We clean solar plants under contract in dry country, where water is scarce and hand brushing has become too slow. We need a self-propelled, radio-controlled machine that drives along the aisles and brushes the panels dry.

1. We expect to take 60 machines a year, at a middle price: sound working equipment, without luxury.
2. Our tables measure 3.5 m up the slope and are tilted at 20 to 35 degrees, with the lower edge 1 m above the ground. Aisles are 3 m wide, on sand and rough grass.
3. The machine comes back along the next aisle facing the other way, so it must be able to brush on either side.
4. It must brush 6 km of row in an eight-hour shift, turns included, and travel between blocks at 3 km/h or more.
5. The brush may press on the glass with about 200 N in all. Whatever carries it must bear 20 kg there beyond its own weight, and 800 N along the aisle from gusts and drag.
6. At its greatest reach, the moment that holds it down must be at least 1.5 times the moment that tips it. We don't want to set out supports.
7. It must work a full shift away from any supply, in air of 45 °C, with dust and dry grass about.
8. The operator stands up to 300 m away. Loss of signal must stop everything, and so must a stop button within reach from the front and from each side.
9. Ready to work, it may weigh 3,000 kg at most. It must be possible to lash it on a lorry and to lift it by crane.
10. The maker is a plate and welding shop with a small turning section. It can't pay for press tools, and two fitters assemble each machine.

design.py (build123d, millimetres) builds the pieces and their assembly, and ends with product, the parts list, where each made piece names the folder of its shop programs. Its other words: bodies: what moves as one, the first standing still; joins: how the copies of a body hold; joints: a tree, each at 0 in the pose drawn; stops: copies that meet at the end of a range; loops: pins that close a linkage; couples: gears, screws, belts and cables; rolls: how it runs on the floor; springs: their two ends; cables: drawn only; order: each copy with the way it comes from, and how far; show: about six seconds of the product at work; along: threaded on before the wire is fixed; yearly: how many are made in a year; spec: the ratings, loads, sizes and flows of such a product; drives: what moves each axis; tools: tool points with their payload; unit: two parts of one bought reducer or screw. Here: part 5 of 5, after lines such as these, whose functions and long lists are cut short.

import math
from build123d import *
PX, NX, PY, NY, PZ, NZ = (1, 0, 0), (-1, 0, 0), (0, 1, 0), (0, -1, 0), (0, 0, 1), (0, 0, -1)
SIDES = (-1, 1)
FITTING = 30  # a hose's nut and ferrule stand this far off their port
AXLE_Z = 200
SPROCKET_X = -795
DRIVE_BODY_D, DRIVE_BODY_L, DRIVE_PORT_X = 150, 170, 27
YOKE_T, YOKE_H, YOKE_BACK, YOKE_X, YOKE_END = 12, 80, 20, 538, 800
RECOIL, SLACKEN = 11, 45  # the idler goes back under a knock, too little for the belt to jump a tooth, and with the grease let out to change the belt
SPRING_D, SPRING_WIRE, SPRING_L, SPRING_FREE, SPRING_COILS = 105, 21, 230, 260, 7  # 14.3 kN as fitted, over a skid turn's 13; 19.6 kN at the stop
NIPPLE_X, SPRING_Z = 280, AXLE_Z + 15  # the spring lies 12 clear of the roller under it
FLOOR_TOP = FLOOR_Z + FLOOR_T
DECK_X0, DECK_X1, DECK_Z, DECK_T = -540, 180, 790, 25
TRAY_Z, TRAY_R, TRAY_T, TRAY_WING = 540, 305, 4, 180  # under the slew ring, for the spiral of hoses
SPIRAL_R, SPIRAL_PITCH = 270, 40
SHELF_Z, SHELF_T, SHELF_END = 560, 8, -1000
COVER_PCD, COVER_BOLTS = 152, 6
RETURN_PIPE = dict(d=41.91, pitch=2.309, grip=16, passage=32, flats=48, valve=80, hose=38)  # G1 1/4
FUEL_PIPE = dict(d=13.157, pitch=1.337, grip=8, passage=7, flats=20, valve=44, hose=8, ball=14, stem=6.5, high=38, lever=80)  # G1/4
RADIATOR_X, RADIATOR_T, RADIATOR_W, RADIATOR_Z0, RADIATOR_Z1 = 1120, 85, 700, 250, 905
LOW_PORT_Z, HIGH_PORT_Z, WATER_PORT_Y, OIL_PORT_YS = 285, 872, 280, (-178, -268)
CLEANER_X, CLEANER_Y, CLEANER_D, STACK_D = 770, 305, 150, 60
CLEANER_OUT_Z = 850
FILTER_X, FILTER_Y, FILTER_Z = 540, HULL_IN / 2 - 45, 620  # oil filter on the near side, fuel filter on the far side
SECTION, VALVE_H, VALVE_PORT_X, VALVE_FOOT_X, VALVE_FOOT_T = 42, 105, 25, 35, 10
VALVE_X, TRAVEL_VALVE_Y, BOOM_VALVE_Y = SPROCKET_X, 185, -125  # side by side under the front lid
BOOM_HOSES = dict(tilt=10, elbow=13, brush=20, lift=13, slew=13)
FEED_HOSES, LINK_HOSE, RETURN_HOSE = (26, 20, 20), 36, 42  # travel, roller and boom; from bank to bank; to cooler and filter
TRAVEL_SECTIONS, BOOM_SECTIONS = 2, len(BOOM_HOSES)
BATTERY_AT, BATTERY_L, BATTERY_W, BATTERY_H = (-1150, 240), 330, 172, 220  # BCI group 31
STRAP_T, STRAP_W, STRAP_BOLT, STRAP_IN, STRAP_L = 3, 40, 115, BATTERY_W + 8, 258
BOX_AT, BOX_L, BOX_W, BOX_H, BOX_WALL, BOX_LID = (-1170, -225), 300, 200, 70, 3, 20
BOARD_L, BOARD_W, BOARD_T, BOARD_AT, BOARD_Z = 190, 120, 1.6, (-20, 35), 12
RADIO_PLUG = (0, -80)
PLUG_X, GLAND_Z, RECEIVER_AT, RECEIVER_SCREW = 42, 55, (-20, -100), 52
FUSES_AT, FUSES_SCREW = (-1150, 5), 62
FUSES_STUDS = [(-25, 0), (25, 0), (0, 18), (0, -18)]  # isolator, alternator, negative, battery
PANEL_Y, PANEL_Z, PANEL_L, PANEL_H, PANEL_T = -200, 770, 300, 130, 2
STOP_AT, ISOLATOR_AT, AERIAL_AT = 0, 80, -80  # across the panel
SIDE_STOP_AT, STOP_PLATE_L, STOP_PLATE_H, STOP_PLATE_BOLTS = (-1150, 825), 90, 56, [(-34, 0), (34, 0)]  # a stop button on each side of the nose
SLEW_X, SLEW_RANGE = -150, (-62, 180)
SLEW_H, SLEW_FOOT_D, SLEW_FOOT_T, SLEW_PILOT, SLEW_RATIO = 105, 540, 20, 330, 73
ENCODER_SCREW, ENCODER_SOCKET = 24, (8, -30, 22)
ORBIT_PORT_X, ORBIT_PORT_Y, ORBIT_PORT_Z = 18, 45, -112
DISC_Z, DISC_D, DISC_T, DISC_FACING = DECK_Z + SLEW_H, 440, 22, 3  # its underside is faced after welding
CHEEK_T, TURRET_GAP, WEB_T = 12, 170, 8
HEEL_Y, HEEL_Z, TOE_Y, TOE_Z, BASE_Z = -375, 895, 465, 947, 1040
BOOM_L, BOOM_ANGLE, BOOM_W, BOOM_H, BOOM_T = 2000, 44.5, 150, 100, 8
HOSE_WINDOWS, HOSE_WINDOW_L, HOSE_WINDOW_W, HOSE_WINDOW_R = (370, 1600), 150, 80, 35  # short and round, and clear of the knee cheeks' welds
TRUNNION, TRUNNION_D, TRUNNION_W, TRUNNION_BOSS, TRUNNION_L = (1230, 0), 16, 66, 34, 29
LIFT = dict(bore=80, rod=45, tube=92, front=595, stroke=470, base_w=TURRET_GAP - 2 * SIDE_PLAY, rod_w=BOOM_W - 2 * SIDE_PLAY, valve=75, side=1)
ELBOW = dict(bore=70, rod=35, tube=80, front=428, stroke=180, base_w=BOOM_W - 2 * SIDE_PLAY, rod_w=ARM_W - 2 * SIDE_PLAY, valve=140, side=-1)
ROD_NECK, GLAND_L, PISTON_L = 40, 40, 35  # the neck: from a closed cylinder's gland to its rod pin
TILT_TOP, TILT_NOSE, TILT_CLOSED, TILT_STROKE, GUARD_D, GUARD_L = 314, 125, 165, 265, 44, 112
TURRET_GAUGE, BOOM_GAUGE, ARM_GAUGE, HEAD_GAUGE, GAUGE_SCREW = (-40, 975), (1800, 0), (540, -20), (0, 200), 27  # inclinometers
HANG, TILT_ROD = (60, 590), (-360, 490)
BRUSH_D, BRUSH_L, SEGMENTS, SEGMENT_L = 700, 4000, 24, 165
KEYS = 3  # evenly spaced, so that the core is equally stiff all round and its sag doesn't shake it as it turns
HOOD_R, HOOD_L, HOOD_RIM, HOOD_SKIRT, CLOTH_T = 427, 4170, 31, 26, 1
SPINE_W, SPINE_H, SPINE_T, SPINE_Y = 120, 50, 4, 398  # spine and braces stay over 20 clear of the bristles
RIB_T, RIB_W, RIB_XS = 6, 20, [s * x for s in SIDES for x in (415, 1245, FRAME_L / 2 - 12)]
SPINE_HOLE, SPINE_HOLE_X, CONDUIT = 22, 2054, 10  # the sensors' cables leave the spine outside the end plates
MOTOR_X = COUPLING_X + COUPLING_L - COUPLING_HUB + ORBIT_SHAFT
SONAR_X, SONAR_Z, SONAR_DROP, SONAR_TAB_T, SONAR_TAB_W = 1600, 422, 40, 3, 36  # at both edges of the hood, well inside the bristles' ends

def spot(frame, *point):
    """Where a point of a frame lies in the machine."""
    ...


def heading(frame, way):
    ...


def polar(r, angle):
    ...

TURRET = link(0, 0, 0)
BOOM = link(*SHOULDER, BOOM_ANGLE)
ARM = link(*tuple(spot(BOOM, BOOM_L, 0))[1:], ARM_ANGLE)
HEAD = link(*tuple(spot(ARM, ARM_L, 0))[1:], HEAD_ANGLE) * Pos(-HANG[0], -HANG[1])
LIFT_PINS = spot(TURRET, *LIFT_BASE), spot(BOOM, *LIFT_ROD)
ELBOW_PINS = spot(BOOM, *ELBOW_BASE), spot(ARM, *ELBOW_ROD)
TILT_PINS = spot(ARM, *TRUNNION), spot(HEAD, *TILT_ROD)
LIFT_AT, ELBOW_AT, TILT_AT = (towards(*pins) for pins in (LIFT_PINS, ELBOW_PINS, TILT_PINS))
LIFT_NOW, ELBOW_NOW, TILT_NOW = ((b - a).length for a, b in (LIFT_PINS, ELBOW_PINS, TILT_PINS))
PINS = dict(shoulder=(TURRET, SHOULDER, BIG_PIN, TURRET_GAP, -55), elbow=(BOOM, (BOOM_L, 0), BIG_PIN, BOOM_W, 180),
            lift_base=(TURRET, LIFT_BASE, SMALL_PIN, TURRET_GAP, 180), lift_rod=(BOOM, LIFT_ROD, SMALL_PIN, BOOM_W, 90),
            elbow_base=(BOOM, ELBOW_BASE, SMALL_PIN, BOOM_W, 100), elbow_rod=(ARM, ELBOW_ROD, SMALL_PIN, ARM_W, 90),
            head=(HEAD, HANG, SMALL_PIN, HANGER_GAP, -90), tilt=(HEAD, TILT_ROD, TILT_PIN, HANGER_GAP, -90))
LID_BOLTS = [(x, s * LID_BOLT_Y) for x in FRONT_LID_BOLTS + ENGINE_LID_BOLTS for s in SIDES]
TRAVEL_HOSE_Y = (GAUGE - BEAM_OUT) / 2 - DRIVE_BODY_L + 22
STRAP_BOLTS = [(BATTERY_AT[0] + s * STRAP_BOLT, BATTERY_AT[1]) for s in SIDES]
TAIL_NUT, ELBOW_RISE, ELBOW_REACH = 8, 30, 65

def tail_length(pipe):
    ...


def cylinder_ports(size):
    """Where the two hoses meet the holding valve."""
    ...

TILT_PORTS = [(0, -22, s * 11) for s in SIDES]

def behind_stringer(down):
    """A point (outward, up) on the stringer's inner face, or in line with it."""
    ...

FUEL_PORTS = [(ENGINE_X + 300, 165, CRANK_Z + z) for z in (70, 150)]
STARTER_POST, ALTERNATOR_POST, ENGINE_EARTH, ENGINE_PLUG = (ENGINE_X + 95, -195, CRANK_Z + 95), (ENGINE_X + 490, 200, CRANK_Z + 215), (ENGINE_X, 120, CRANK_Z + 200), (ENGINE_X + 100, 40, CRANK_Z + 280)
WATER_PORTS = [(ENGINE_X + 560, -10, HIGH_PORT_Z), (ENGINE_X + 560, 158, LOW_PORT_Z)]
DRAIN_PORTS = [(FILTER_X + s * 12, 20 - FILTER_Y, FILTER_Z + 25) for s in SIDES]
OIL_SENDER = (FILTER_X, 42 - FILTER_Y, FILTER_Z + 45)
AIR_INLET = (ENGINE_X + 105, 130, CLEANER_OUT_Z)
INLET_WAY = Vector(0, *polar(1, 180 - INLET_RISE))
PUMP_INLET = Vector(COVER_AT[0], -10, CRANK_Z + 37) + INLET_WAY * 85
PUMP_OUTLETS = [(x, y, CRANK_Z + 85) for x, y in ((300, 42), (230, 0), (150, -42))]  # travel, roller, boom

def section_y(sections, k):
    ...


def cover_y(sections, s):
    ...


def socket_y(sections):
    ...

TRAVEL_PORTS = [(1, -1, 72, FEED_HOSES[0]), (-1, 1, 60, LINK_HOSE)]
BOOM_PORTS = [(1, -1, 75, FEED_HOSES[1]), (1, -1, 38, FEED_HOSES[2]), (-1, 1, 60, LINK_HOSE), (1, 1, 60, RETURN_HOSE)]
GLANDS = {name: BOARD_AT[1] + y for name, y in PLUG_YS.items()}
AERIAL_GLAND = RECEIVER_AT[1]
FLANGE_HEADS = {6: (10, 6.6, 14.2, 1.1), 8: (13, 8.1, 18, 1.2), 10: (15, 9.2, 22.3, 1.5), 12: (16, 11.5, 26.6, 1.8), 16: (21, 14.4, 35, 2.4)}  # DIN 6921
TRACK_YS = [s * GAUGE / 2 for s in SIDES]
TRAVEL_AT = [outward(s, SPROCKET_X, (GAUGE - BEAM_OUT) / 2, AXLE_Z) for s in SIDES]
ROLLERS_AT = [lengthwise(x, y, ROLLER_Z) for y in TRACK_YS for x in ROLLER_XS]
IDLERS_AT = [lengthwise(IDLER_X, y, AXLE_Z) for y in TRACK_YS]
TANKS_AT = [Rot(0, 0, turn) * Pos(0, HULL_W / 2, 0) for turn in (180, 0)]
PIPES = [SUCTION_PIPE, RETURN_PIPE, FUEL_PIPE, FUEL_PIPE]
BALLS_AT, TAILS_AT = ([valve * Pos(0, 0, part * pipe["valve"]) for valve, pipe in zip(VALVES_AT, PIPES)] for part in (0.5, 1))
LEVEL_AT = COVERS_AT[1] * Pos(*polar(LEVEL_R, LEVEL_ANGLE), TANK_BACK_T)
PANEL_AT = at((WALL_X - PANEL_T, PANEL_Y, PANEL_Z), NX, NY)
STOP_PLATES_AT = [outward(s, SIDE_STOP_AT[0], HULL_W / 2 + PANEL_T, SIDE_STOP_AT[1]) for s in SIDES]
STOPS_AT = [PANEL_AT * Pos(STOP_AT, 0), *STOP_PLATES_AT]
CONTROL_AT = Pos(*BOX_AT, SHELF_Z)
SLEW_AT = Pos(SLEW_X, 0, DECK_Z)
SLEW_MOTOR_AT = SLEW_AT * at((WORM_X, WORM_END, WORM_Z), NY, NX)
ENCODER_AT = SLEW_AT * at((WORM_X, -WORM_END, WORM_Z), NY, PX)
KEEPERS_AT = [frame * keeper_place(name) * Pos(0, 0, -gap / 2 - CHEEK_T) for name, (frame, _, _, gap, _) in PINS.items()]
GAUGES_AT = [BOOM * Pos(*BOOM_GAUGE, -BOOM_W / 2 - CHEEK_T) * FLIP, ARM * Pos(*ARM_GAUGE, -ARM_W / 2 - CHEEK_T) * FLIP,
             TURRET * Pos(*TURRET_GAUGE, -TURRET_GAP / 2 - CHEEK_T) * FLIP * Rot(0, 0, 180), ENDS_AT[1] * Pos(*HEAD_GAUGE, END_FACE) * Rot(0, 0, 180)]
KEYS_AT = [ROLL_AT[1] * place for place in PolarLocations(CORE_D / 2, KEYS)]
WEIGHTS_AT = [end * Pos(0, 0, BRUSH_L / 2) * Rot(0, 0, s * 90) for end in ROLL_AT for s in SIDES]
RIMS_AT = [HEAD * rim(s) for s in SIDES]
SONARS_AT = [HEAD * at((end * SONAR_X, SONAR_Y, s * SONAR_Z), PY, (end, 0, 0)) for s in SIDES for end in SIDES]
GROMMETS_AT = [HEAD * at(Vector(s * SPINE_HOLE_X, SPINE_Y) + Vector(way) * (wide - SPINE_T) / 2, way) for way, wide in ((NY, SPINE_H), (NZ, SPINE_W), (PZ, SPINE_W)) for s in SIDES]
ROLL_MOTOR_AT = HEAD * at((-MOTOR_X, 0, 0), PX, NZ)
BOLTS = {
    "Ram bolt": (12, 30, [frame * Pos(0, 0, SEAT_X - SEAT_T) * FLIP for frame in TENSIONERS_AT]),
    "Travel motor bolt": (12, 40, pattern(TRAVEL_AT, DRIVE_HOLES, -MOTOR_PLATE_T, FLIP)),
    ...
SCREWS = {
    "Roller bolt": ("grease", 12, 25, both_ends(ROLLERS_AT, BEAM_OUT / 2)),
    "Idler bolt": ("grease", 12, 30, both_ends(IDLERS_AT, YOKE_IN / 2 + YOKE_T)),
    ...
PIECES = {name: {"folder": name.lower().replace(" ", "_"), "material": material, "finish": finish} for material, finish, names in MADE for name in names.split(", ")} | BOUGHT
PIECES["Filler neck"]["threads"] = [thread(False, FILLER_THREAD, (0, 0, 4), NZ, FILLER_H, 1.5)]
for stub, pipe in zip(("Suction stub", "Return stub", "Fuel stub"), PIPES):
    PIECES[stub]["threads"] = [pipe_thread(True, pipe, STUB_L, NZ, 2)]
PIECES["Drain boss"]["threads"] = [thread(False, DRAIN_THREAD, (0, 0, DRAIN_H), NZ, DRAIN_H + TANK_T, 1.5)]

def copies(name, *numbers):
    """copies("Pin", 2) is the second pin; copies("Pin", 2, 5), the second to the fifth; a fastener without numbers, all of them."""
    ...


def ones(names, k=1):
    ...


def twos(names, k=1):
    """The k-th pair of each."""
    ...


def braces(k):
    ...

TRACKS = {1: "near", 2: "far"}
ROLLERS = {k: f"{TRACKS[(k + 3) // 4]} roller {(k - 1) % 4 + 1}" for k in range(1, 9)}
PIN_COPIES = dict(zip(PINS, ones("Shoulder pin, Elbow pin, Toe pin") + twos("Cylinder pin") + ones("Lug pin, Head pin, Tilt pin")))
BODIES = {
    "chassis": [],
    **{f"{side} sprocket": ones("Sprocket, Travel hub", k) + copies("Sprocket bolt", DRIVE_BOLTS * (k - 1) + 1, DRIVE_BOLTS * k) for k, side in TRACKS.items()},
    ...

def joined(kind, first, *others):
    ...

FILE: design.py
JOINS = [
    *[join for k in TRACKS for join in joined("weld", f"Track beam-{k}", ones("Beam cap, Spring seat, Motor plate, Track skid", k), ones("Beam cap", k + 2), ones("Beam cap", k + 4),
                                              ones(("Idler cover", "Far idler cover")[k - 1]), copies("Guide rail", 4 * k - 3, 4 * k), twos("Cross beam"), twos("Lashing eye", k))
      + joined("weld", "Cross beam-1", ones("Motor plate", k))
      + joined("weld", f"Cross beam-{k}", twos("Hull pad", k)) + joined("weld", f"Yoke back-{k}", twos("Yoke leg", k))
      + joined("press", f"Idler-{k}", twos("Wheel bearing outer ring, Wheel seal", 8 + k)) + joined("press", f"Idler axle-{k}", twos("Wheel bearing inner ring", 8 + k))
      + joined("snap", f"Idler-{k}", twos("Circlip", 8 + k)) + joined("weld", f"Hull side-{k}", ones("Hull floor, Deck, Rear wall, Shelf, Hose tray"), twos("Bulkhead"),
               ones("Radiator bracket, Lifting eye", k), ones("Lifting eye", k + 2), copies("Lid lug", 1, len(LID_BOLTS))[k - 1::2])
      + joined("weld", f"Bulkhead-{k}", ones("Hull floor, Deck")) + joined("weld", f"Radiator bracket-{k}", ones("Radiator sill"))
      + joined("weld", f"Tank shell-{k}", ones("Tank back, Tank bottom, Filler neck, Gauge pad", k), twos("Tank wall, Tank end", k))
      + joined("glue", f"Tank shell-{k}", ones("Lifting plate", k))
      + joined("weld", f"Tank back-{k}", ones("Tank bottom, Tank baffle, Tank flange", k), twos("Tank wall, Tank end", k)) + joined("weld", f"Tank bottom-{k}", ones("Tank baffle, Drain boss", k), twos("Tank wall, Tank end", k))
      + joined("weld", f"Turret cheek-{k}", ones("Turret disc, Turret web, Heel plate, Toe plate, Turret top"))
      + joined("weld", f"End plate-{k}", twos("End rib", k))
      + joined("weld", f"Stringer-{k}", copies("Hood rib", (k - 1) * len(RIB_XS) + 1, k * len(RIB_XS)), braces(k), twos("Sensor tab", k))],
    *[join for k in ROLLERS for join in joined("press", f"Track roller-{k}", twos("Wheel bearing outer ring, Wheel seal", k)) + joined("press", f"Roller axle-{k}", twos("Wheel bearing inner ring", k))
      + joined("snap", f"Track roller-{k}", twos("Circlip", k))],
    *joined("weld", "Hull floor-1", ones("Shelf, Rear wall")), *joined("weld", "Shelf-1", twos("Battery stop")), *joined("weld", "Deck-1", twos("Slew stop"), copies("Lifting eye", 1, 4)),
    *joined("weld", "Hose tray-1", ones("Hose fence")),
    *joined("weld", "Tank cover-1", ones("Suction stub")), *joined("weld", "Tank back-1", ones("Return stub")), *joined("clamp", "Strainer-1", ones("Suction stub")),
    *joined("weld", "Fuel stub-1", ones("Diesel cover, Pickup pipe")), *joined("weld", "Tank back-2", ones("Fuel stub", 2)),
    *joined("weld", "Front lid-1", twos("Lid grip")), *joined("weld", "Engine lid-1", twos("Lid grip", 2)), *joined("glue", "Cooler seal-1", ones("Radiator")),
    *joined("weld", "Tank shell-2", twos("Rest cheek"), ones("Rest web")), *joined("weld", "Rest web-1", twos("Rest cheek")),
    *joined("press", "Engine-1", twos("Bell dowel")), *joined("glue", "Battery strap-1", ones("Battery pad")),
    *joined("clamp", "Pre-cleaner-1", ones("Air cleaner")),
    *joined("weld", "Turret web-1", ones("Heel plate")),

    *joined("weld", "Boom tube-1", ones("Boom cap, Shoulder boss"), twos("Lift lug, Knee cheek")),
    *joined("weld", "Arm tube-1", ones("Arm cap, Elbow boss, Tip boss"), twos("Trunnion boss, Arm lug")),
    *joined("press", "Shoulder boss-1", twos("Boom bush")), *joined("press", "Elbow boss-1", twos("Boom bush", 2)), *joined("press", "Tip boss-1", twos("Head bush")),
    *[[f"Trunnion boss-{k}", f"Trunnion bush-{k}", "press"] for k in (1, 2)], *joined("glue", "Boom tube-1", twos("Window trim")),
    *joined("weld", "Hanger rail-1", twos("Hanger cheek")),
    *joined("weld", "Spine-1", twos("Spine pad, End plate")), *[[rib, "Spine-1", "weld"] for rib in copies("Hood rib", 1, 2 * len(RIB_XS)) + copies("End rib", 1, 4) + braces(1) + braces(2)],
    *joined("weld", "Bracket floor-1", ones("Motor bracket, Rest keel")), *joined("press", "End plate-1", twos("End dowel")),
    *joined("sew", "Hood-1", twos("Hood end")),
    *joined("weld", "Core tube-1", copies("Core disc", 1, 4), copies("Key bar", 1, KEYS)), *joined("weld", "Drive stub-1", twos("Core disc")), *joined("weld", "End stub-1", twos("Core disc", 2)),
]


# Motion
def hinge(name, on, moves, frame, axis=PX, **more):
    return {"name": name, "type": "hinge", "on": on, "moves": moves, "at": list(frame.position), "axis": list(axis), **more}


def cylinder(name, on, frame, now, closed, stroke, swing):
    return [hinge(f"{name} swing", on, f"{name} barrel", frame, range=swing),
            {"name": f"{name} stroke", "type": "slide", "on": f"{name} barrel", "moves": f"{name} rod", "at": list(frame.position), "axis": list(heading(frame, PX)), "range": [closed - now, closed + stroke - now]}]


UP_SLOPE, OFF_GLASS = heading(HEAD, PX), heading(HEAD, PY)
JOINTS = [
    *[hinge(f"{side} track", "chassis", f"{side} sprocket", TRAVEL_AT[k - 1], PY) for k, side in TRACKS.items()],
    *[{"name": f"{side} recoil", "type": "slide", "on": "chassis", "moves": f"{side} yoke", "at": list(IDLERS_AT[k - 1].position), "axis": list(PX), "range": [-RECOIL, 0]} for k, side in TRACKS.items()],
    *[hinge(f"{side} idler", f"{side} yoke", f"{side} idler", IDLERS_AT[k - 1], PY) for k, side in TRACKS.items()],
    *[hinge(name, "chassis", name, ROLLERS_AT[k - 1], PY) for k, name in ROLLERS.items()],
    hinge("suction valve", "chassis", "suction valve", BALLS_AT[0], heading(BALLS_AT[0], NX), range=[0, 90], holds_by=ones("Suction valve, Suction lever")),
    hinge("fuel cock", "chassis", "fuel cock", BALLS_AT[2], heading(BALLS_AT[2], NX), range=[0, 90], holds_by=ones("Fuel cock, Fuel lever")),
    hinge("slew", "chassis", "turret", SLEW_AT, PZ, range=list(SLEW_RANGE)),
    hinge("worm", "chassis", "worm", SLEW_MOTOR_AT, PY),
    # The cylinders' strokes end these three. The controller keeps the head off boom and hull by the inclinometers and the slew encoder.
    hinge("shoulder", "turret", "boom", BOOM, range=[-27, 2], holds_by=ones("Lift barrel, Lift rod")),
    hinge("elbow", "boom", "arm", ARM, range=[-42, 36.5], holds_by=ones("Elbow barrel, Elbow rod")),
    hinge("tilt", "arm", "head", HEAD * Pos(*HANG), range=[-20.5, 32.5], holds_by=ones("Tilt barrel, Tilt rod"), after={"elbow": 15}),  # the elbow must lift first for the last 6 degrees down
    hinge("brush", "head", "brush", HEAD, UP_SLOPE),
    *cylinder("lift", "turret", LIFT_AT, LIFT_NOW, LIFT["front"] + ROD_NECK, LIFT["stroke"], [-24, 3]),
    *cylinder("elbow", "boom", ELBOW_AT, ELBOW_NOW, ELBOW["front"] + ROD_NECK, ELBOW["stroke"], [-45, 34]),
    *cylinder("tilt", "arm", TILT_AT, TILT_NOW, TILT_CLOSED, TILT_STROKE, [-35, 31]),
]
LOOPS = [{"between": [rod, link_body], "at": list(pins[1]), "axis": list(PX)} for rod, link_body, pins in (("lift rod", "boom", LIFT_PINS), ("elbow rod", "arm", ELBOW_PINS), ("tilt rod", "head", TILT_PINS))]

# Rated at 14 MPa, peak at the relief valves' 15 MPa; a cylinder's moment is its push on the shortest lever, less friction.
# At work the governor holds 1500 rpm: the three pumps at 15 MPa take 133 Nm, fan and alternator 12, of the engine's 152; the roller turns at 500 rpm, the tracks run at 1.75 km/h.
# Travelling, it holds 3000 rpm with the roller's pump unloaded: 107 of 127 Nm, and 3.5 km/h. The travel motors give their torque at 34 cm3 and their speed at 12.
# The spools' compensators set the other speeds, whatever the engine's: tilt 2 L/min, elbow 3.3, roller 27, lift 17 (at 3000 rpm), slew 5.5.
DRIVES = [
    *[{"joint": f"{side} track", "by": ones("Travel motor, Travel hub", k), "rated": 3000, "peak": 3200, "speed": 375, "brake": True} for k, side in TRACKS.items()],
    {"joint": "slew", "by": ones("Orbital motor, Orbital motor shaft"), "rated": 2900, "peak": 3100, "speed": 9, "brake": True},
    {"joint": "shoulder", "by": ones("Lift barrel, Lift rod"), "rated": 55000, "peak": 59000, "speed": 3.5, "brake": True},
    {"joint": "elbow", "by": ones("Elbow barrel, Elbow rod"), "rated": 4900, "peak": 5250, "speed": 6, "brake": True},
    {"joint": "tilt", "by": ones("Tilt barrel, Tilt rod"), "rated": 2200, "peak": 2350, "speed": 8, "brake": True},
    {"joint": "brush", "by": ones("Orbital motor, Orbital motor shaft", 2), "rated": 95, "peak": 102, "speed": 3000, "brake": False},
]


# Order of assembly; every screw and plain nut goes in with medium thread-locker, and every pipe thread with sealant.
def put(names, way=None, travel=0, **more):
    return {"put": [names] if isinstance(names, str) else names, **({"from": list(way), "travel": travel} if way is not None else {}), **more}


def group(name, *steps):
    return {"group": name, "steps": list(steps)}


def from_both(names, way, travel, k=1):
    """The k-th pair of each name: the first comes along way, the second against it."""
    return [put(ones(names, 2 * k - 1), -Vector(way), travel), put(ones(names, 2 * k), way, travel)]


def fasten(name, *numbers, room=8):
    """Each screw comes in along its own axis."""
    *_, length, places = (BOLTS | SCREWS)[name]
    ways = {}
    for copy in copies(name, *numbers):
        way = heading(places[int(copy.rsplit("-", 1)[1]) - 1], PZ)
        ways.setdefault(tuple(round(v, 6) + 0.0 for v in way), []).append(copy)
    return [put(names, way, length + room) for way, names in ways.items()]


def wheel(name, k, shell, axle):
    return group(name, put(shell), put(axle, PY, 170), *from_both("Wheel bearing inner ring, Wheel bearing outer ring", NY, 40, k), *from_both("Circlip", NY, 20, k), *from_both("Wheel seal", NY, 20, k))


def track(k):
    side, out, pos = TRACKS[k], (0, SIDES[k - 1], 0), 4 * k - 3
    return [
        wheel(f"{side} idler", 8 + k, f"Idler-{k}", f"Idler axle-{k}"),
        group(f"{side} tensioner", put(f"Yoke back-{k}"), *from_both("Yoke leg", PY, 30, k), put(f"Recoil spring-{k}", NX, 40), put(ones("Grease cylinder, Grease ram", k), NX, 280),
              put(f"Recoil nut-{k}", PX, 40), put(f"@{side} idler", PX, 220), *fasten("Idler bolt", 2 * k - 1, 2 * k)),
        put(f"@{side} tensioner", PX, 700), *fasten("Ram bolt", k),
        *[step for n in range(pos, pos + 4) for step in (wheel(ROLLERS[n], n, f"Track roller-{n}", f"Roller axle-{n}"), put(f"@{ROLLERS[n]}", NZ, 100))],
        *fasten("Roller bolt", 2 * pos - 1, 8 * k),
        put(ones("Travel motor, Travel hub", k), out, 280), *fasten("Travel motor bolt", 8 * k - 7, 8 * k, room=DRIVE_BODY_L),
        put(f"Sprocket-{k}", out, 130), *fasten("Sprocket bolt", 8 * k - 7, 8 * k),
        put(f"Rubber track-{k}", in_place="wound"),  # levered over sprocket and idler with the grease let out
    ]


def tank(k, stub, outlet, valves, *fittings):
    name, out = ("oil tank", "diesel tank")[k - 1], Vector(0, SIDES[k - 1], 0)
    return [
        group(f"{name} shell", put(f"Tank shell-{k}"), put(f"Gauge pad-{k}", -out, 20)),
        group(f"{name} cover", *outlet),
        group(name, put(f"Tank back-{k}"), put([f"Tank flange-{k}", stub], -out, 30), put(f"Tank bottom-{k}", out, 50), put(twos("Tank wall", k) + ones("Tank baffle", k), PZ, 50), put(f"@{name} shell", out, 330),
              *from_both("Tank end", heading(TANKS_AT[k - 1], PX), 30, k), put(f"Filler neck-{k}", PZ, 30), put(f"Drain boss-{k}", NZ, 20), *fittings,
              put(f"Drain ring-{k}", NZ, 10), put(f"Drain plug-{k}", NZ, 20), put(f"Cover gasket-{k}", -out, 20),
              put(f"@{name} cover", path=[list(-out * 5), [0, 0, (0, 25)[k - 1]], list(-out * 220)][::3 - k]),  # the pickup pipe is hooked in through the opening
              *fasten("Cover bolt", COVER_BOLTS * (k - 1) + 1, COVER_BOLTS * k), *[put(names, -out, 80) for names in valves]),
        put(f"@{name}", out, 260), *fasten("Tank bolt", 4 * k - 3, 4 * k), put(f"Sight gauge-{k}", out, 30), *fasten("Gauge bolt", 2 * k - 1, 2 * k), put(f"Filler cap-{k}", PZ, 30),
    ]


def stop_button(k):
    out = heading(STOPS_AT[k - 1], PZ)
    return [put(ones("Stop button body, Stop button head", k), out, 30), put(f"Switch nut-{k}", -out, 30), put(f"Stop button contacts-{k}", -out, 30)]


def pin_in(name):
    k = list(PINS).index(name) + 1
    return [put(PIN_COPIES[name], NX, PINS[name][3] + 50), put(f"Keeper-{k}", path=[list(heading(KEEPERS_AT[k - 1], PX) * 8), [-40, 0, 0]]), *fasten("Keeper bolt", 2 * k - 1, 2 * k), put(f"Grease nipple-{k}", NX, 20)]


ORDER = [
    put("Track beam-1"), put(twos("Cross beam"), PY, 50), put("Track beam-2", PY, 50), put(copies("Hull pad", 1, 4), PZ, 40), put(twos("Beam cap"), NX, 30), put(twos("Spring seat") + copies("Beam cap", 3, 6), NZ, 230),
    put(copies("Guide rail", 1, 8), PX, 400), put("Idler cover-1", NY, 60), put("Far idler cover-1", PY, 60),
    put(twos("Motor plate"), NX, 260), put(twos("Track skid"), PZ, 30), put(copies("Lashing eye", 1, 4), NZ, 40),
    *track(1), *track(2),
    group("hull", put("Hull floor-1"), *from_both("Hull side", PY, 40), put(twos("Bulkhead, Radiator bracket") + ["Shelf-1"], PZ, 660), put(twos("Battery stop"), PZ, 380), put("Hose tray-1", PZ, 400),
          put("Hose fence-1", PZ, 400), put("Deck-1", PZ, 160), put(twos("Slew stop") + copies("Lifting eye", 1, 4), PZ, 80),
          put("Radiator sill-1", PZ, 740), put(copies("Lid lug", 1, len(LID_BOLTS)), PZ, 30), put("Rear wall-1", PX, 30)),
    put("@hull", PZ, 250), *fasten("Hull bolt"),
    *tank(1, "Return stub-1", [put("Tank cover-1"), put("Suction stub-1", PY, 40), put("Strainer-1", NY, 40)], [ones("Suction valve, Suction lever"), "Suction tail-1", "Oil check valve-1"]),
    put("Return elbow-1", path=[[0, 40, 0], [-80, 0, 0], [0, 0, 450]]),
    *tank(2, "Fuel stub-2", [put("Diesel cover-1"), put("Fuel stub-1", NY, 30), put("Pickup pipe-1", PY, 20)], ["Level switch-1", ones("Fuel cock, Fuel lever"), "Fuel check valve-1", twos("Fuel tail")],
          put("Rest web-1", PZ, 30), *from_both("Rest cheek", PX, 30)),
    put(twos("Lifting plate"), PZ, 30),
    put("Air cleaner-1", PZ, 340), *fasten("Cleaner bolt"),
    put("Return filter-1", path=[[0, 40, 0], [0, 0, 560]]), put("Fuel filter-1", path=[[0, -40, 0], [0, 0, 560]]), *fasten("Filter bolt"),
    group("power unit", put(ones("Engine, Flywheel, Fan")), put(copies("Engine mount", 1, 4), NZ, 50), put(copies("Mount nut", 1, 4), PZ, 30),
          put("Flywheel coupling-1", NX, 60), *fasten("Flywheel bolt"), put(twos("Bell dowel"), NX, 30), put("Pump plate-1", NX, 30), *fasten("Bell bolt"), put("Pump-1", NX, 60), *fasten("Pump bolt")),
    put("@power unit", path=[[0, 0, 30], [70, 0, 0], [0, 0, 750]]), *fasten("Engine bolt"),
    group("cooling pack", put(ones("Radiator, Oil cooler")), put("Cooler seal-1", PZ, 30)), put("@cooling pack", path=[[32, 0, 0], [0, 0, 700]]), *fasten("Radiator bolt"),
    put("Grille-1", PX, 30), *fasten("Grille bolt"), put("Silencer-1", PZ, 240), *fasten("Silencer bolt"),
    put(ones("Boom valve, Travel valve"), PZ, 660), *fasten("Valve bolt"),
    put(ones("Battery, Fuse box"), PZ, 380), group("strap", put("Battery strap-1"), put("Battery pad-1", NZ, 240)), put("@strap", PZ, 380), *fasten("Strap bolt"),
    group("control box", put("Control box-1"), put(ones("Driver board, Receiver"), PZ, 80), *fasten("Board screw"), put("Box lid-1", PZ, 30), *fasten("Box screw")),
    put("@control box", PZ, 380), *fasten("Shelf bolt"),
    group("switch panel", put("Switch panel-1"), *stop_button(1), put("Aerial-1", NX, 30), put("Isolator-1", PX, 30), put("Aerial nut-1", PX, 30), put("Switch nut-4", NX, 30),
          put("Isolator knob-1", NX, 30), *fasten("Knob screw", room=20)),
    *[step for k, side in TRACKS.items() for step in (group(f"{side} stop", put(f"Stop plate-{k}"), *stop_button(k + 1)), put(f"@{side} stop", (0, SIDES[k - 1], 0), 60))],
    put("@switch panel", NX, 80), *fasten("Panel bolt"),
    group("slew drive", put(ones("Slew housing, Slew ring, Slew worm")), put(ones("Orbital motor, Orbital motor shaft"), PY, 70), *fasten("Motor screw", 1, 2),
          put("Slew encoder-1", NY, 20), *fasten("Encoder screw")),
    put("@slew drive", PZ, 180), *fasten("Slew bolt"),
    group("turret", put("Turret disc-1"), put("Turret cheek-1", PZ, 60), put(ones("Turret web, Toe plate, Turret top"), PX, 30), put("Heel plate-1", NY, 30), put("Turret cheek-2", PZ, 700)),
    put("@turret", PZ, 80), *fasten("Turret bolt"), put("Inclinometer-3", NX, 20), *fasten("Sensor screw", 5, 6),
    group("boom", put("Boom tube-1"), put("Shoulder boss-1", PX, 180), put("Boom cap-1", heading(BOOM, NX), 20), *from_both("Lift lug, Knee cheek", PX, 30), *from_both("Boom bush", PX, 60),
          put(twos("Window trim"), heading(BOOM, NY), 20), put("Inclinometer-1", NX, 20), *fasten("Sensor screw", 1, 2)),
    put(ones("Lift barrel, Lift rod"), PZ, 200), *pin_in("lift_base"), put("@boom", PZ, 400), *pin_in("shoulder"), *pin_in("lift_rod"),
    group("arm", put("Arm tube-1"), put(ones("Elbow boss, Tip boss"), PX, 160), put("Arm cap-1", heading(ARM, PX), 20), *from_both("Trunnion boss, Arm lug", PX, 50),
          *from_both("Boom bush", PX, 60, 2), *from_both("Head bush, Trunnion bush", PX, 60), put("Inclinometer-2", NX, 20), *fasten("Sensor screw", 3, 4),
          put(ones("Tilt barrel, Tilt rod"), heading(TILT_AT, PX), 400), *from_both("Trunnion screw", PX, 60)),
    put("@arm", heading(ARM, PX), 200), *pin_in("elbow"),
    put(ones("Elbow barrel, Elbow rod"), NZ, 200), *pin_in("elbow_base"), *pin_in("elbow_rod"),
    group("roller", put("Core tube-1"), group("drive end", put("Drive stub-1"), put(twos("Core disc"), -UP_SLOPE, 320)), put("@drive end", -UP_SLOPE, 220),
          group("free end", put("End stub-1"), put(twos("Core disc", 2), UP_SLOPE, 320)), put("@free end", UP_SLOPE, 220),
          *[put(f"Key bar-{k}", heading(place, PX), 20) for k, place in enumerate(KEYS_AT, 1)],
          put("Sponge ring-1", -UP_SLOPE, 160), put("Brush collar-1", -UP_SLOPE, 140), *fasten("Collar bolt", 1, 3), *[put(copy, UP_SLOPE, BRUSH_L + 120) for copy in copies("Brush segment", 1, SEGMENTS)],
          put("Sponge ring-2", UP_SLOPE, 130), put("Brush collar-2", UP_SLOPE, 120), *fasten("Collar bolt", 4, 6),
          *[put(f"Balance weight-{k}", heading(place, PX), 40) for k, place in enumerate(WEIGHTS_AT, 1)], *fasten("Weight bolt")),
    group("hanger", put("Hanger rail-1"), put(twos("Hanger cheek"), OFF_GLASS, 30)),
    group("motor bracket", put("Motor bracket-1"), put("Bracket floor-1", -OFF_GLASS, 20), put("Rest keel-1", -OFF_GLASS, 20)),
    group("head", put("Spine-1"), put(twos("Spine pad"), OFF_GLASS, 30), put(twos("End plate"), -OFF_GLASS, 60), put(copies("End rib", 1, 4), -OFF_GLASS, 30),
          put(copies("Hood rib", 1, len(RIB_XS)), NX, 40), put(copies("Hood rib", len(RIB_XS) + 1, 2 * len(RIB_XS)), PX, 40), *[put(f"Stringer-{k}", heading(RIMS_AT[k - 1], PZ), 30) for k in (1, 2)],
          put(braces(1) + braces(2) + copies("Sensor tab", 1, 4), -OFF_GLASS, 60),
          put(twos("End dowel"), -UP_SLOPE, 30), put("Inclinometer-4", UP_SLOPE, 50), *fasten("Sensor screw", 7, 8),
          *[put(twos("Grommet", k), heading(GROMMETS_AT[2 * k - 1], PZ), 20) for k in (1, 2, 3)],
          put(copies("Range sensor", 1, 4), OFF_GLASS, 60), put(copies("Sensor nut", 1, 4), -OFF_GLASS, 50), put("@roller", -OFF_GLASS, 800),
          *from_both("Bearing housing, Bearing outer ring, Bearing inner ring", UP_SLOPE, 100), *fasten("Bearing bolt"), *fasten("Grub screw"),
          put("Stub key-1", OFF_GLASS, 15), put("Jaw coupling-1", -UP_SLOPE, 50), put("@motor bracket", -UP_SLOPE, 160), *fasten("Bracket bolt"),
          put(ones("Orbital motor, Orbital motor shaft", 2), -UP_SLOPE, 70), *fasten("Motor screw", 3, 4), put(twos("Motor nut"), path=[list(UP_SLOPE * 20), list(OFF_GLASS * 200)]), *fasten("Coupling screw"),
          put("Hood-1", OFF_GLASS, 260), *from_both("Hood end", UP_SLOPE, 30), *[put(f"Hood strip-{k}", heading(RIMS_AT[k - 1], PZ), 20) for k in (1, 2)], *fasten("Hood screw"),
          put("@hanger", OFF_GLASS, 30), *fasten("Hanger bolt")),
    put("@head", -OFF_GLASS, 200), *pin_in("head"), *pin_in("tilt"),
    *[step for k, name in enumerate(("Front lid", "Engine lid"), 1) for step in (group(name.lower(), put(f"{name}-1"), put(twos("Lid grip", k), PZ, 50)), put(f"@{name.lower()}", PZ, 160))],
    *fasten("Lid bolt"), put("Pre-cleaner-1", PZ, 40),
]


# They are tied to the bulkheads and clipped on their stubs; ties, clips and cable lugs aren't drawn
def on(body, frame, *corners, r=None):
    return [(body, spot(frame, *corner), r) for corner in corners]


def fixed(*corners):
    return on("chassis", Pos(), *corners)


def run(d, *legs, r=None, finish="black rubber"):
    """Through its corners, each rounded by its own r, by the run's or by four diameters, as far as the straights between them allow."""
    bodies, points, radii = zip(*[corner for leg in legs for corner in leg])
    ways = [(b - a).normalized() for a, b in zip(points, points[1:])]
    cuts = [0, *[(own or r or 4 * d) * math.tan(math.radians(a.get_angle(b)) / 2) for a, b, own in zip(ways, ways[1:], radii[1:])], 0]
    shares = [min(1, ((b - a).length - 1) / max(cuts[k] + cuts[k + 1], 1)) for k, (a, b) in enumerate(zip(points, points[1:]))]
    through = [(bodies[0], points[0], ways[0])]
    for k in range(1, len(points) - 1):
        cut = cuts[k] * min(shares[k - 1], shares[k])
        through += [(bodies[k], points[k] - ways[k - 1] * cut, ways[k - 1]), (bodies[k], points[k] + ways[k] * cut, ways[k])]
    through.append((bodies[-1], points[-1], ways[-1]))
    return {"d": d, "finish": finish, "through": [[body, list(point), list(way)] for body, point, way in through]}


WORK_Z = FLOOR_TOP + VALVE_H + FITTING  # where hoses meet the spools
TRAVEL_IN, TRAVEL_OUT, BRUSH_IN, BOOM_IN, LINK_IN, BOOM_OUT = (
    Vector(VALVE_X + way * (50 + FITTING), middle + cover_y(sections, s), FLOOR_TOP + z)
    for middle, sections, ports in ((TRAVEL_VALVE_Y, TRAVEL_SECTIONS, TRAVEL_PORTS), (BOOM_VALVE_Y, BOOM_SECTIONS, BOOM_PORTS)) for way, s, z, _ in ports)
SUCTION, FUEL_OUT, FUEL_RETURN = (spot(TAILS_AT[k], 0, 0, tail_length(PIPES[k])) for k in (0, 2, 3))
OIL_RETURN = spot(TAILS_AT[1], -ELBOW_REACH, 0, ELBOW_RISE)
COOLER_X, FILTER_ENDS = RADIATOR_X - FITTING, [FILTER_X + s * (48 + FITTING) for s in SIDES]
LANES = dict(angle=-31, tilt=-21, elbow=-8, brush=10, range=30, lift=24)  # side by side across the turret and the boom
BAND = [("lift", 1), ("lift", -1), ("range", 1), ("brush", 1), ("brush", -1), ("elbow", 1), ("elbow", -1), ("tilt", 1), ("tilt", -1), ("angle", -1)]  # on edge, from the tray upward
CLIMBED_X, GATHERED_X, OVER_BAND = -540, -340, 715  # each line has its height; they lie over one another; the engine's cables cross them


def before(port_end, x):
    """In line with a port that faces along the machine."""
    return x, port_end.Y, port_end.Z


def from_pump(k, *corners):
    x, y, z = PUMP_OUTLETS[k]
    return run(FEED_HOSES[k], fixed((x - FITTING, y, z), *corners))


def band_z(name, s):
    thick = [BOOM_HOSES.get(line, 6) + 1 for line, _ in BAND[:BAND.index((name, s)) + 1]]
    return TRAY_Z + sum(thick) - thick[-1] / 2


def from_valve(name, s):
    """Up from the spool, and back under the travel hoses."""
    x, y, z = VALVE_X + s * VALVE_PORT_X, BOOM_VALVE_Y + section_y(BOOM_SECTIONS, list(BOOM_HOSES).index(name)), 520 - 20 * s
    return fixed((x, y, WORK_Z), (x, y, z), (CLIMBED_X, y, band_z(name, s)) if (name, s) in BAND else (-620, y, z))


# All lines to the turret are sleeved into one flat band, which lies on the tray like a clock's spring. Its outer end is tied to the tray, and the upright bundle to the turret.
# Slewing winds and unwinds its 2.7 m inside the fence and twists no hose; the hoses are of the compact kind, which may bend to 90. The band is drawn standing
def spiral(name, s, x, y, gathered=GATHERED_X):
    """Two turns of slack, which end under x, y from the slew axis."""
    tray, rs = Pos(SLEW_X, 0, band_z(name, s)), [SPIRAL_R - k * SPIRAL_PITCH / 4 for k in range(8)]
    corners = [Vector(rs[k + 1], -rs[k]).rotate(Axis.Z, 90 * k) for k in range(7)] + [(-rs[7], y), (x, y)]
    last = (rs[6] - y) / 2
    bends = [(a + b) / 2 for a, b in zip(rs, rs[1:7])] + [last, last, rs[7] + x - last]
    return on("chassis", tray, (gathered - SLEW_X, -SPIRAL_R), r=150) + [corner for point, r in zip(corners, bends) for corner in on("chassis", tray, point, r=r)]


def to_the_turret(name, s, gathered=GATHERED_X):
    z = LANES[name]
    return spiral(name, s, z, -14 * s, gathered) + on("turret", TURRET, (-14 * s, DECK_Z + 50, z), (-14 * s - 10, DISC_Z + 70, z))


def into_the_boom(name, s):
    """At its lower window."""
    z = LANES[name]
    return on("turret", TURRET, (-14 * s - 175, BASE_Z + 190, z)) + on("boom", BOOM, (HOSE_WINDOWS[0] - 20 * s + 40, 14 * s, z))


def to_the_boom(name, s):
    return from_valve(name, s) + to_the_turret(name, s) + into_the_boom(name, s)


def brush_loop(s, z):
    """Out at the upper window, and in a free loop of 2.7 m to the lower end of the head, which goes as far as 2.5 m from there."""
    return (on("boom", BOOM, (HOSE_WINDOWS[1] - 30 + 16 * s, 14 * s, z), (HOSE_WINDOWS[1] + 80 + 16 * s, -150, z))
            + on("boom", TURRET, (1140 + 18 * s + z, 2190, -130)) + on("head", TURRET, (60, 1540, 520 + z + 18 * s), (370, 1230, 460 + z + 18 * s)))


def from_box(name, d, *legs):
    x, y, z = BOX_AT[0] + BOARD_AT[0] + PLUG_X, BOX_AT[1] + GLANDS[name], SHELF_Z + GLAND_Z
    turn, *rest = legs
    return run(d, fixed((x, y, SHELF_Z + BOARD_Z + BOARD_T), (x, y, z), (turn, y, z)), *rest)


def gauge_socket(k, s, body):
    return on(body, GAUGES_AT[k], (10 * s, -66, 12), (10 * s, -36, 12))


def sonar_branch(k):
    """In conduit from a T-piece in the spine's end; tied along the last rib, outside the end plate, and back under the stringer, 50 clear of the bristles."""
    s, end = SIDES[k // 2], SIDES[k % 2]
    x, under = end * SPINE_HOLE_X, behind_stringer(HOOD_SKIRT + CONDUIT)
    rib = [(0, SPINE_Y), (SPINE_W / 2 + 30, SPINE_Y), *[polar(HOOD_R - RIB_W, angle) for angle in (62, 48)], polar(HOOD_R - RIB_W - CONDUIT, HOOD_RIM), (under[0] - 3, under[1] - 2)]
    return run(CONDUIT, on("head", HEAD, *[(x, y, s * z) for z, y in rib], (end * (SONAR_X + 180), under[1], s * under[0])), on("head", SONARS_AT[k], (80, 0, 24), (22, 0, 24)))


def encoder_socket(s):
    x, y, z = ENCODER_SOCKET
    return on("chassis", ENCODER_AT, (s * x, y - 110, z), (s * x, y, z))


HOSES = [
    run(72, fixed(SUCTION, PUMP_INLET + INLET_WAY * ((SUCTION.Z - PUMP_INLET.Z) / INLET_WAY.Z), PUMP_INLET)),
    from_pump(0, (60, 42, 485), before(TRAVEL_IN, -150), TRAVEL_IN),
    from_pump(1, (40, 0, 485), (-250, -215, 420), before(BRUSH_IN, -450), BRUSH_IN),
    from_pump(2, (60, -42, 485), (-100, -270, 400), (-500, -285, 345), before(BOOM_IN, -620), BOOM_IN),
    run(LINK_HOSE, fixed(TRAVEL_OUT, before(TRAVEL_OUT, -1000), before(LINK_IN, -1000), LINK_IN)),
    run(RETURN_HOSE, fixed(BOOM_OUT, before(BOOM_OUT, -300), (100, OIL_PORT_YS[0], BOOM_OUT.Z), (260, OIL_PORT_YS[0], BOOM_OUT.Z), (420, OIL_PORT_YS[0], LOW_PORT_Z), (COOLER_X, OIL_PORT_YS[0], LOW_PORT_Z))),
    run(RETURN_HOSE, fixed((COOLER_X, OIL_PORT_YS[1], LOW_PORT_Z), (970, OIL_PORT_YS[1], LOW_PORT_Z), (760, -FILTER_Y, FILTER_Z), (FILTER_ENDS[1], -FILTER_Y, FILTER_Z))),
    run(48, fixed((FILTER_ENDS[0], -FILTER_Y, FILTER_Z), (410, -FILTER_Y, FILTER_Z), (250, OIL_RETURN.Y, 660), (-200, OIL_RETURN.Y, 660), before(OIL_RETURN, -440), OIL_RETURN)),
    *[run(20, fixed(*[(VALVE_X + s * VALVE_PORT_X, TRAVEL_VALVE_Y + side * SECTION / 2, z) for z in (WORK_Z, 580)],
                    *[(SPROCKET_X + s * DRIVE_PORT_X, side * TRAVEL_HOSE_Y, z) for z in (580, AXLE_Z + 20 + FITTING)])) for side in SIDES for s in SIDES],
    *[run(10, fixed((SPROCKET_X, s * TRAVEL_HOSE_Y, AXLE_Z + 20 + FITTING), (SPROCKET_X, s * TRAVEL_HOSE_Y, 712), (-640, lane, 712), (400, lane, 712), (x, y, 712 + 14 + 14 * s), (x, y, z + FITTING)))
      for s, lane, (x, y, z) in zip(SIDES, (-328, -312), DRAIN_PORTS)],
    *[run(13, from_valve("slew", s), on("chassis", SLEW_MOTOR_AT, (-s * ORBIT_PORT_X, 300 + 20 * s, ORBIT_PORT_Z), (-s * ORBIT_PORT_X, ORBIT_PORT_Y + FITTING, ORBIT_PORT_Z))) for s in SIDES],
    *[run(13, from_valve("lift", s), spiral("lift", s, LANES["lift"] + 24, 16 - 12 * s),
          on("turret", TURRET, (16 - 12 * s, DECK_Z + 50, LANES["lift"] + 24), (16 - 12 * s, 965 + 12 * s, LANES["lift"] + 24), (150, 965 + 12 * s, 14 * s)),
          on("lift barrel", LIFT_AT, (-20, y, z), (x - FITTING, y, z))) for s, (x, y, z) in zip(SIDES, cylinder_ports(LIFT))],
    *[run(13, to_the_boom("elbow", s), on("boom", BOOM, (HOSE_WINDOWS[1] - 20 + 14 * s, 14 * s, LANES["elbow"]), (HOSE_WINDOWS[1] + 110 + 14 * s, -150, LANES["elbow"])),
          on("elbow barrel", ELBOW_AT, (30, y, z), (x - FITTING, y, z)), r=90) for s, (x, y, z) in zip(SIDES, cylinder_ports(ELBOW))],
    *[run(10, to_the_boom("tilt", s), on("boom", BOOM, (BOOM_L - 240, 14 * s, LANES["tilt"]), (BOOM_L - 130, 25, 11 * s)),
          on("arm", ARM, (-35, 37.5, z), (60, 37.5, z), (TRUNNION[0] - 300, -20, z)), on("tilt barrel", TILT_AT, (x, y - 70, z), (x, y - FITTING, z)), r=90) for s, (x, y, z) in zip(SIDES, TILT_PORTS)],
    *[run(20, to_the_boom("brush", s), brush_loop(s, LANES["brush"]), on("head", ROLL_MOTOR_AT, (-s * ORBIT_PORT_X, 260, ORBIT_PORT_Z), (-s * ORBIT_PORT_X, ORBIT_PORT_Y + FITTING, ORBIT_PORT_Z)), r=200) for s in SIDES],
    run(14, fixed(FUEL_OUT, FUEL_OUT - (0, 65, 0), (390, 275, 590), (415, FILTER_Y, FILTER_Z), (FILTER_ENDS[0], FILTER_Y, FILTER_Z))),
    run(14, fixed((FILTER_ENDS[1], FILTER_Y, FILTER_Z), (670, FILTER_Y, FILTER_Z), (670, 320, 520), (580, 260, FUEL_PORTS[0][2]), (580, *FUEL_PORTS[0][1:]), Vector(FUEL_PORTS[0]) - (FITTING, 0, 0))),
    run(14, fixed(Vector(FUEL_PORTS[1]) - (FITTING, 0, 0), (580, *FUEL_PORTS[1][1:]), (400, 225, 530), (240, 225, 530), (120, 345, 580), (-440, 345, 580),
                  FUEL_RETURN - (0, 75, 0), FUEL_RETURN)),
    # Water and air hoses are bent, so that the engine can move on its mounts.
    *[run(40, fixed((x, y, z), (x, WATER_PORT_Y, z), (COOLER_X, WATER_PORT_Y, z)), r=120) for x, y, z in WATER_PORTS],
    run(58, fixed((CLEANER_X - 90, CLEANER_Y, CLEANER_OUT_Z), (AIR_INLET[0], CLEANER_Y, CLEANER_OUT_Z), AIR_INLET)),
]
POST_X, POST_Z, POST_YS = BATTERY_AT[0] + 45, SHELF_Z + BATTERY_H + 21, [BATTERY_AT[1] + s * 125 for s in SIDES]
GAUGE_SIDE = -TURRET_GAP / 2 - CHEEK_T - 12
ISOLATOR_STUDS = [spot(PANEL_AT, ISOLATOR_AT, s * 14, -58) for s in SIDES]
FUSE_STUDS = [(FUSES_AT[0] + x, FUSES_AT[1] + y, SHELF_Z + 65) for x, y in FUSES_STUDS]

# Supply rails
#   12 V battery, 105 Ah, through the isolator: starter, 200 A for seconds, on 35 mm2 (12 mm cables), back through the engine's earth lug.
#   12 V glow, 40 A before a start, from the starter's post through the engine's own 50 A fuse and relay.
#   14.4 V charge, alternator 55 A, 80 A fuse, on 16 mm2 (8 mm cables) to the battery's side of the isolator: opened, it stops the engine, and the battery stays on the alternator.
#   12 V control, from the isolator, 30 A fuse, two cores of 4 mm2 to the driver board's 50 A plug; 23 A at most at 14.4 V, through its two stop relays in series.
#   Return: from the battery's minus to the engine, to the fuse box's negative bus and, as a bond, to the hull.
#   5 V logic, 0.4 A, from the board's regulator: controller, watchdog, CAN transceiver and radio receiver.
# Loads and inputs; each output is a high-side MOSFET behind its own 3 A fuse, so a wire that chafes on the hull moves nothing and burns nothing.
#   Travel motors and their spring brakes (released by the motors' own pressure): four solenoids and a dump valve, 1.8 A each; travel harness.
#   Slew motor, three cylinders, brush motor: ten solenoids and two dump valves, 1.8 A each; boom harness. Worm and holding valves are their brakes.
#   Engine: fuel solenoid, governor actuator, start and glow relays on outputs; speed pick-up and the senders of oil pressure, water, hydraulic oil and low fuel on inputs; engine harness.
#   The fan runs off the crankshaft's belt.
#   Slew encoder, and inclinometers on turret, boom and arm: CAN and 12 V, angle cable. Four range sensors and the inclinometer on the head: CAN and 12 V, range cable.
#   Stop: each relay's coil is fed through one contact of all three buttons (stop cable) and one of the receiver's, which open on the transmitter's stop or on loss of signal.
#   The controller can drop one relay and its watchdog the other, and both are read back for a welded contact. Either drops all outputs: the pumps unload, the brakes close and the engine stops.
CABLES = [
    *HOSES,
    run(12, fixed((POST_X, POST_YS[0], POST_Z), (POST_X, POST_YS[0], 885), (POST_X, ISOLATOR_STUDS[1].Y, 885), (POST_X, *tuple(ISOLATOR_STUDS[1])[1:]), ISOLATOR_STUDS[1]), finish="red rubber"),
    run(12, fixed(ISOLATOR_STUDS[0], ISOLATOR_STUDS[0] + Vector(350, 0, 0), (-620, -170, OVER_BAND), (220, -170, OVER_BAND), (430, *STARTER_POST[1:]), STARTER_POST), finish="red rubber"),
    run(12, fixed((POST_X, POST_YS[1], POST_Z), (POST_X, POST_YS[1], 870), (-900, 330, 870), (-620, 150, OVER_BAND), (200, 150, OVER_BAND), (330, *ENGINE_EARTH[1:]), ENGINE_EARTH)),

    run(8, fixed(ISOLATOR_STUDS[0], ISOLATOR_STUDS[0] + Vector(14, 0, 0), ISOLATOR_STUDS[0] + Vector(65, 30, -30), (*FUSE_STUDS[0][:2], 700), FUSE_STUDS[0]), finish="red rubber"),
    run(8, fixed(ISOLATOR_STUDS[1], ISOLATOR_STUDS[1] + Vector(14, 0, 0), ISOLATOR_STUDS[1] + Vector(90, 50, -10), (*FUSE_STUDS[3][:2], 740), FUSE_STUDS[3]), finish="red rubber"),
    run(8, fixed(FUSE_STUDS[1], (*FUSE_STUDS[1][:2], 690), (-700, 180, 680), (-560, 180, OVER_BAND), (200, 180, OVER_BAND), (400, 200, 615), ALTERNATOR_POST), finish="red rubber"),
    run(6, fixed((POST_X, POST_YS[1], POST_Z), (POST_X, POST_YS[1], 845), (FUSES_AT[0], 300, 845), (*FUSE_STUDS[2][:2], 845), FUSE_STUDS[2])),
    run(8, fixed((POST_X, POST_YS[1], POST_Z), (POST_X, POST_YS[1], 845), (STRAP_BOLTS[1][0], 330, 845), (*STRAP_BOLTS[1], 700), (*STRAP_BOLTS[1], SHELF_Z + STRAP_T + FLANGE_HEADS[8][1]))),
    from_box("power", 10, -1005, fixed((-1005, FUSES_AT[1], SHELF_Z + 35), (FUSES_AT[0] + 50, FUSES_AT[1], SHELF_Z + 35))),
    from_box("stop", 6, -1020, fixed((-1020, PANEL_Y, PANEL_Z)), on("chassis", PANEL_AT, (STOP_AT, 0, -47))),
    *[run(6, on("chassis", STOPS_AT[0], (0, 0, -47), (0, 0, -75 - 8 * k)), fixed((-1225, s * 340, SIDE_STOP_AT[1])), on("chassis", STOP_PLATES_AT[k], (0, 0, -90), (0, 0, -47))) for k, s in enumerate(SIDES)],
    from_box("engine", 10, -950, fixed((-620, -130, OVER_BAND), (200, -130, OVER_BAND), (380, *ENGINE_PLUG[1:]), (ENGINE_PLUG[0] - 20, *ENGINE_PLUG[1:]))),
    run(5, fixed((ENGINE_PLUG[0] - 20, *ENGINE_PLUG[1:]), (440, *ENGINE_PLUG[1:]), (440, -230, 690), (*OIL_SENDER[:2], 690), OIL_SENDER)),
    run(5, fixed((ENGINE_PLUG[0] - 20, *ENGINE_PLUG[1:]), (420, *ENGINE_PLUG[1:]), (230, 250, 620)), on("chassis", LEVEL_AT, (-36, 0, 90), (0, 0, 60), (0, 0, 24))),
    *[from_box(name, 10, -930, fixed(*[(VALVE_X - 89, middle + socket_y(sections), z) for z in (SHELF_Z + GLAND_Z - 30, FLOOR_TOP + 120)]))
      for name, middle, sections in (("travel", TRAVEL_VALVE_Y, TRAVEL_SECTIONS), ("boom", BOOM_VALVE_Y, BOOM_SECTIONS))],
    run(5, on("chassis", CONTROL_AT, (RECEIVER_AT[0] + 47, AERIAL_GLAND, BOARD_Z + 20), (45, AERIAL_GLAND, BOARD_Z + 20), (65, AERIAL_GLAND, GLAND_Z), (190, AERIAL_GLAND, GLAND_Z), (190, AERIAL_GLAND + 90, 245)),
        on("chassis", PANEL_AT, (AERIAL_AT, 0, -90), (AERIAL_AT, 0, -14))),
    run(5, on("chassis", CONTROL_AT * Pos(*RECEIVER_AT, BOARD_Z), (0, 0, 32), (0, 0, 55)), on("chassis", CONTROL_AT * Pos(*BOARD_AT, BOARD_Z), (*RADIO_PLUG, 55), (*RADIO_PLUG, BOARD_T))),
    from_box("angle", 6, -700, encoder_socket(-1)),
    run(6, encoder_socket(1)[::-1], to_the_turret("angle", -1, -260),
             on("turret", TURRET, (TURRET_GAUGE[0] + 10, BASE_Z + 50, LANES["angle"]), (TURRET_GAUGE[0] + 10, BASE_Z + 50, GAUGE_SIDE)), gauge_socket(2, 1, "turret")[1:]),
    run(6, gauge_socket(2, -1, "turret")[1:], on("turret", TURRET, (TURRET_GAUGE[0] - 10, BASE_Z + 70, GAUGE_SIDE), (-125, BASE_Z + 90, LANES["angle"])), into_the_boom("angle", 1),
             on("boom", BOOM, (HOSE_WINDOWS[1] + 20, 14, LANES["angle"]), (HOSE_WINDOWS[1] + 60, -110, LANES["angle"]), (BOOM_GAUGE[0] - 60, -110, -BOOM_W / 2 - CHEEK_T - 12)), gauge_socket(0, 1, "boom")),
    run(6, gauge_socket(0, -1, "boom")[::-1], on("boom", BOOM, (BOOM_L - 110, -190, -110)), on("arm", ARM, (200, -86, -74)), gauge_socket(1, 1, "arm")),
    from_box("range", 6, -700, fixed((CLIMBED_X, -SPIRAL_R, band_z("range", 1))), to_the_turret("range", 1), into_the_boom("range", 1), brush_loop(1, LANES["range"]),
             on("head", HEAD, (-MOTOR_X - 140, 230, 60), (-MOTOR_X - 40, 30, 150), (-SPINE_HOLE_X - 10, 30, 150), (-SPINE_HOLE_X - 10, 100, 90), (-SPINE_HOLE_X - 10, 120, 0),
                (-SPINE_HOLE_X, SPINE_Y - 90, 0), (-SPINE_HOLE_X, SPINE_Y, 0), (SPINE_HOLE_X, SPINE_Y, 0), (SPINE_HOLE_X, SPINE_Y - 70, 0), r=20), gauge_socket(3, 1, "head")),
    *[sonar_branch(k) for k in range(len(SONARS_AT))],
]

product = {
    "name": "Tracked solar panel cleaning machine",
    "yearly": 60,
    "pieces": PIECES,
    "bodies": BODIES,
    "joins": JOINS,
    "joints": JOINTS,
    "loops": LOOPS,
    "couples": [{"follows": "worm", "drive": "slew", "ratio": SLEW_RATIO, "between": ["Slew worm-1", "Slew ring-1"], "unit": True},
                *[{"follows": f"{side} idler", "drive": f"{side} track", "between": ones("Idler, Sprocket", k), "belt": f"Rubber track-{k}"} for k, side in TRACKS.items()]],
    "stops": [{"joint": f"{side} recoil", "at": end, "between": ones(f"Yoke back, {stop}", k)} for k, side in TRACKS.items() for end, stop in ((0, "Recoil nut"), (-RECOIL, "Grease cylinder"))]
    + [{"joint": "slew", "at": end, "between": ["Heel plate-1", f"Slew stop-{k}"]} for k, end in enumerate(SLEW_RANGE, 1)],
    "springs": [{"copy": f"Recoil spring-{k}", "from": ["chassis", [YOKE_X - SPRING_L, TRACK_YS[k - 1], SPRING_Z]], "to": [f"{side} yoke", [YOKE_X, TRACK_YS[k - 1], SPRING_Z]]} for k, side in TRACKS.items()],
    "rolls": {"along": list(PX), "wheels": [[f"{side} track", f"Sprocket-{k}"] for k, side in TRACKS.items()]},
    "drives": DRIVES,
    "tools": [{"on": f"Brush segment-{SEGMENTS // 2 + 1}", "at": list(HEAD.position), "payload_kg": 20}],
    "cables": CABLES,
    "order": ORDER,
    "show": [{"move": {"slew": 95, "shoulder": -10, "elbow": 25, "tilt": -18}, "seconds": 1.5},
             {"move": {"slew": 0, "shoulder": 0, "elbow": 0, "tilt": 0, "brush": 720}, "seconds": 2},
             {"move": {"brush": 5400, "roll": 1500}, "seconds": 3, "steady": True}],
    # The elbow's work is the payload on top of its own weight. The loads are a gust on the hood with the bristles' drag, and the roller's motor.
    # The flows go through the two vented tanks, from check valve to cock.
    "spec": {"grams": 2500000, "volts": 12,
             "work": [{"drive": "elbow stroke", "by": "fluid", "out": "elbow", "travel": 78, "newtons": 400000, "rated": 53800}],
             "loads": [{"on": "Spine-1", "newtons": 800, "way": list(PX), "at": list(spot(HEAD, 0, SPINE_Y, 0))}, {"joint": "brush", "newton_metres": 95}],
             "flows": [{"of": fluid, "bar": 0, "in": list(TAILS_AT[k + 1].position), "out": list(TAILS_AT[k].position), "open": {cock: 0}, "shut": {cock: 90}, "bore": bore_d}
                       for fluid, k, cock, bore_d in (("oil", 0, "suction valve", RETURN_PIPE["passage"] - 1), ("diesel", 2, "fuel cock", FUEL_PIPE["passage"] - 1))]},
}
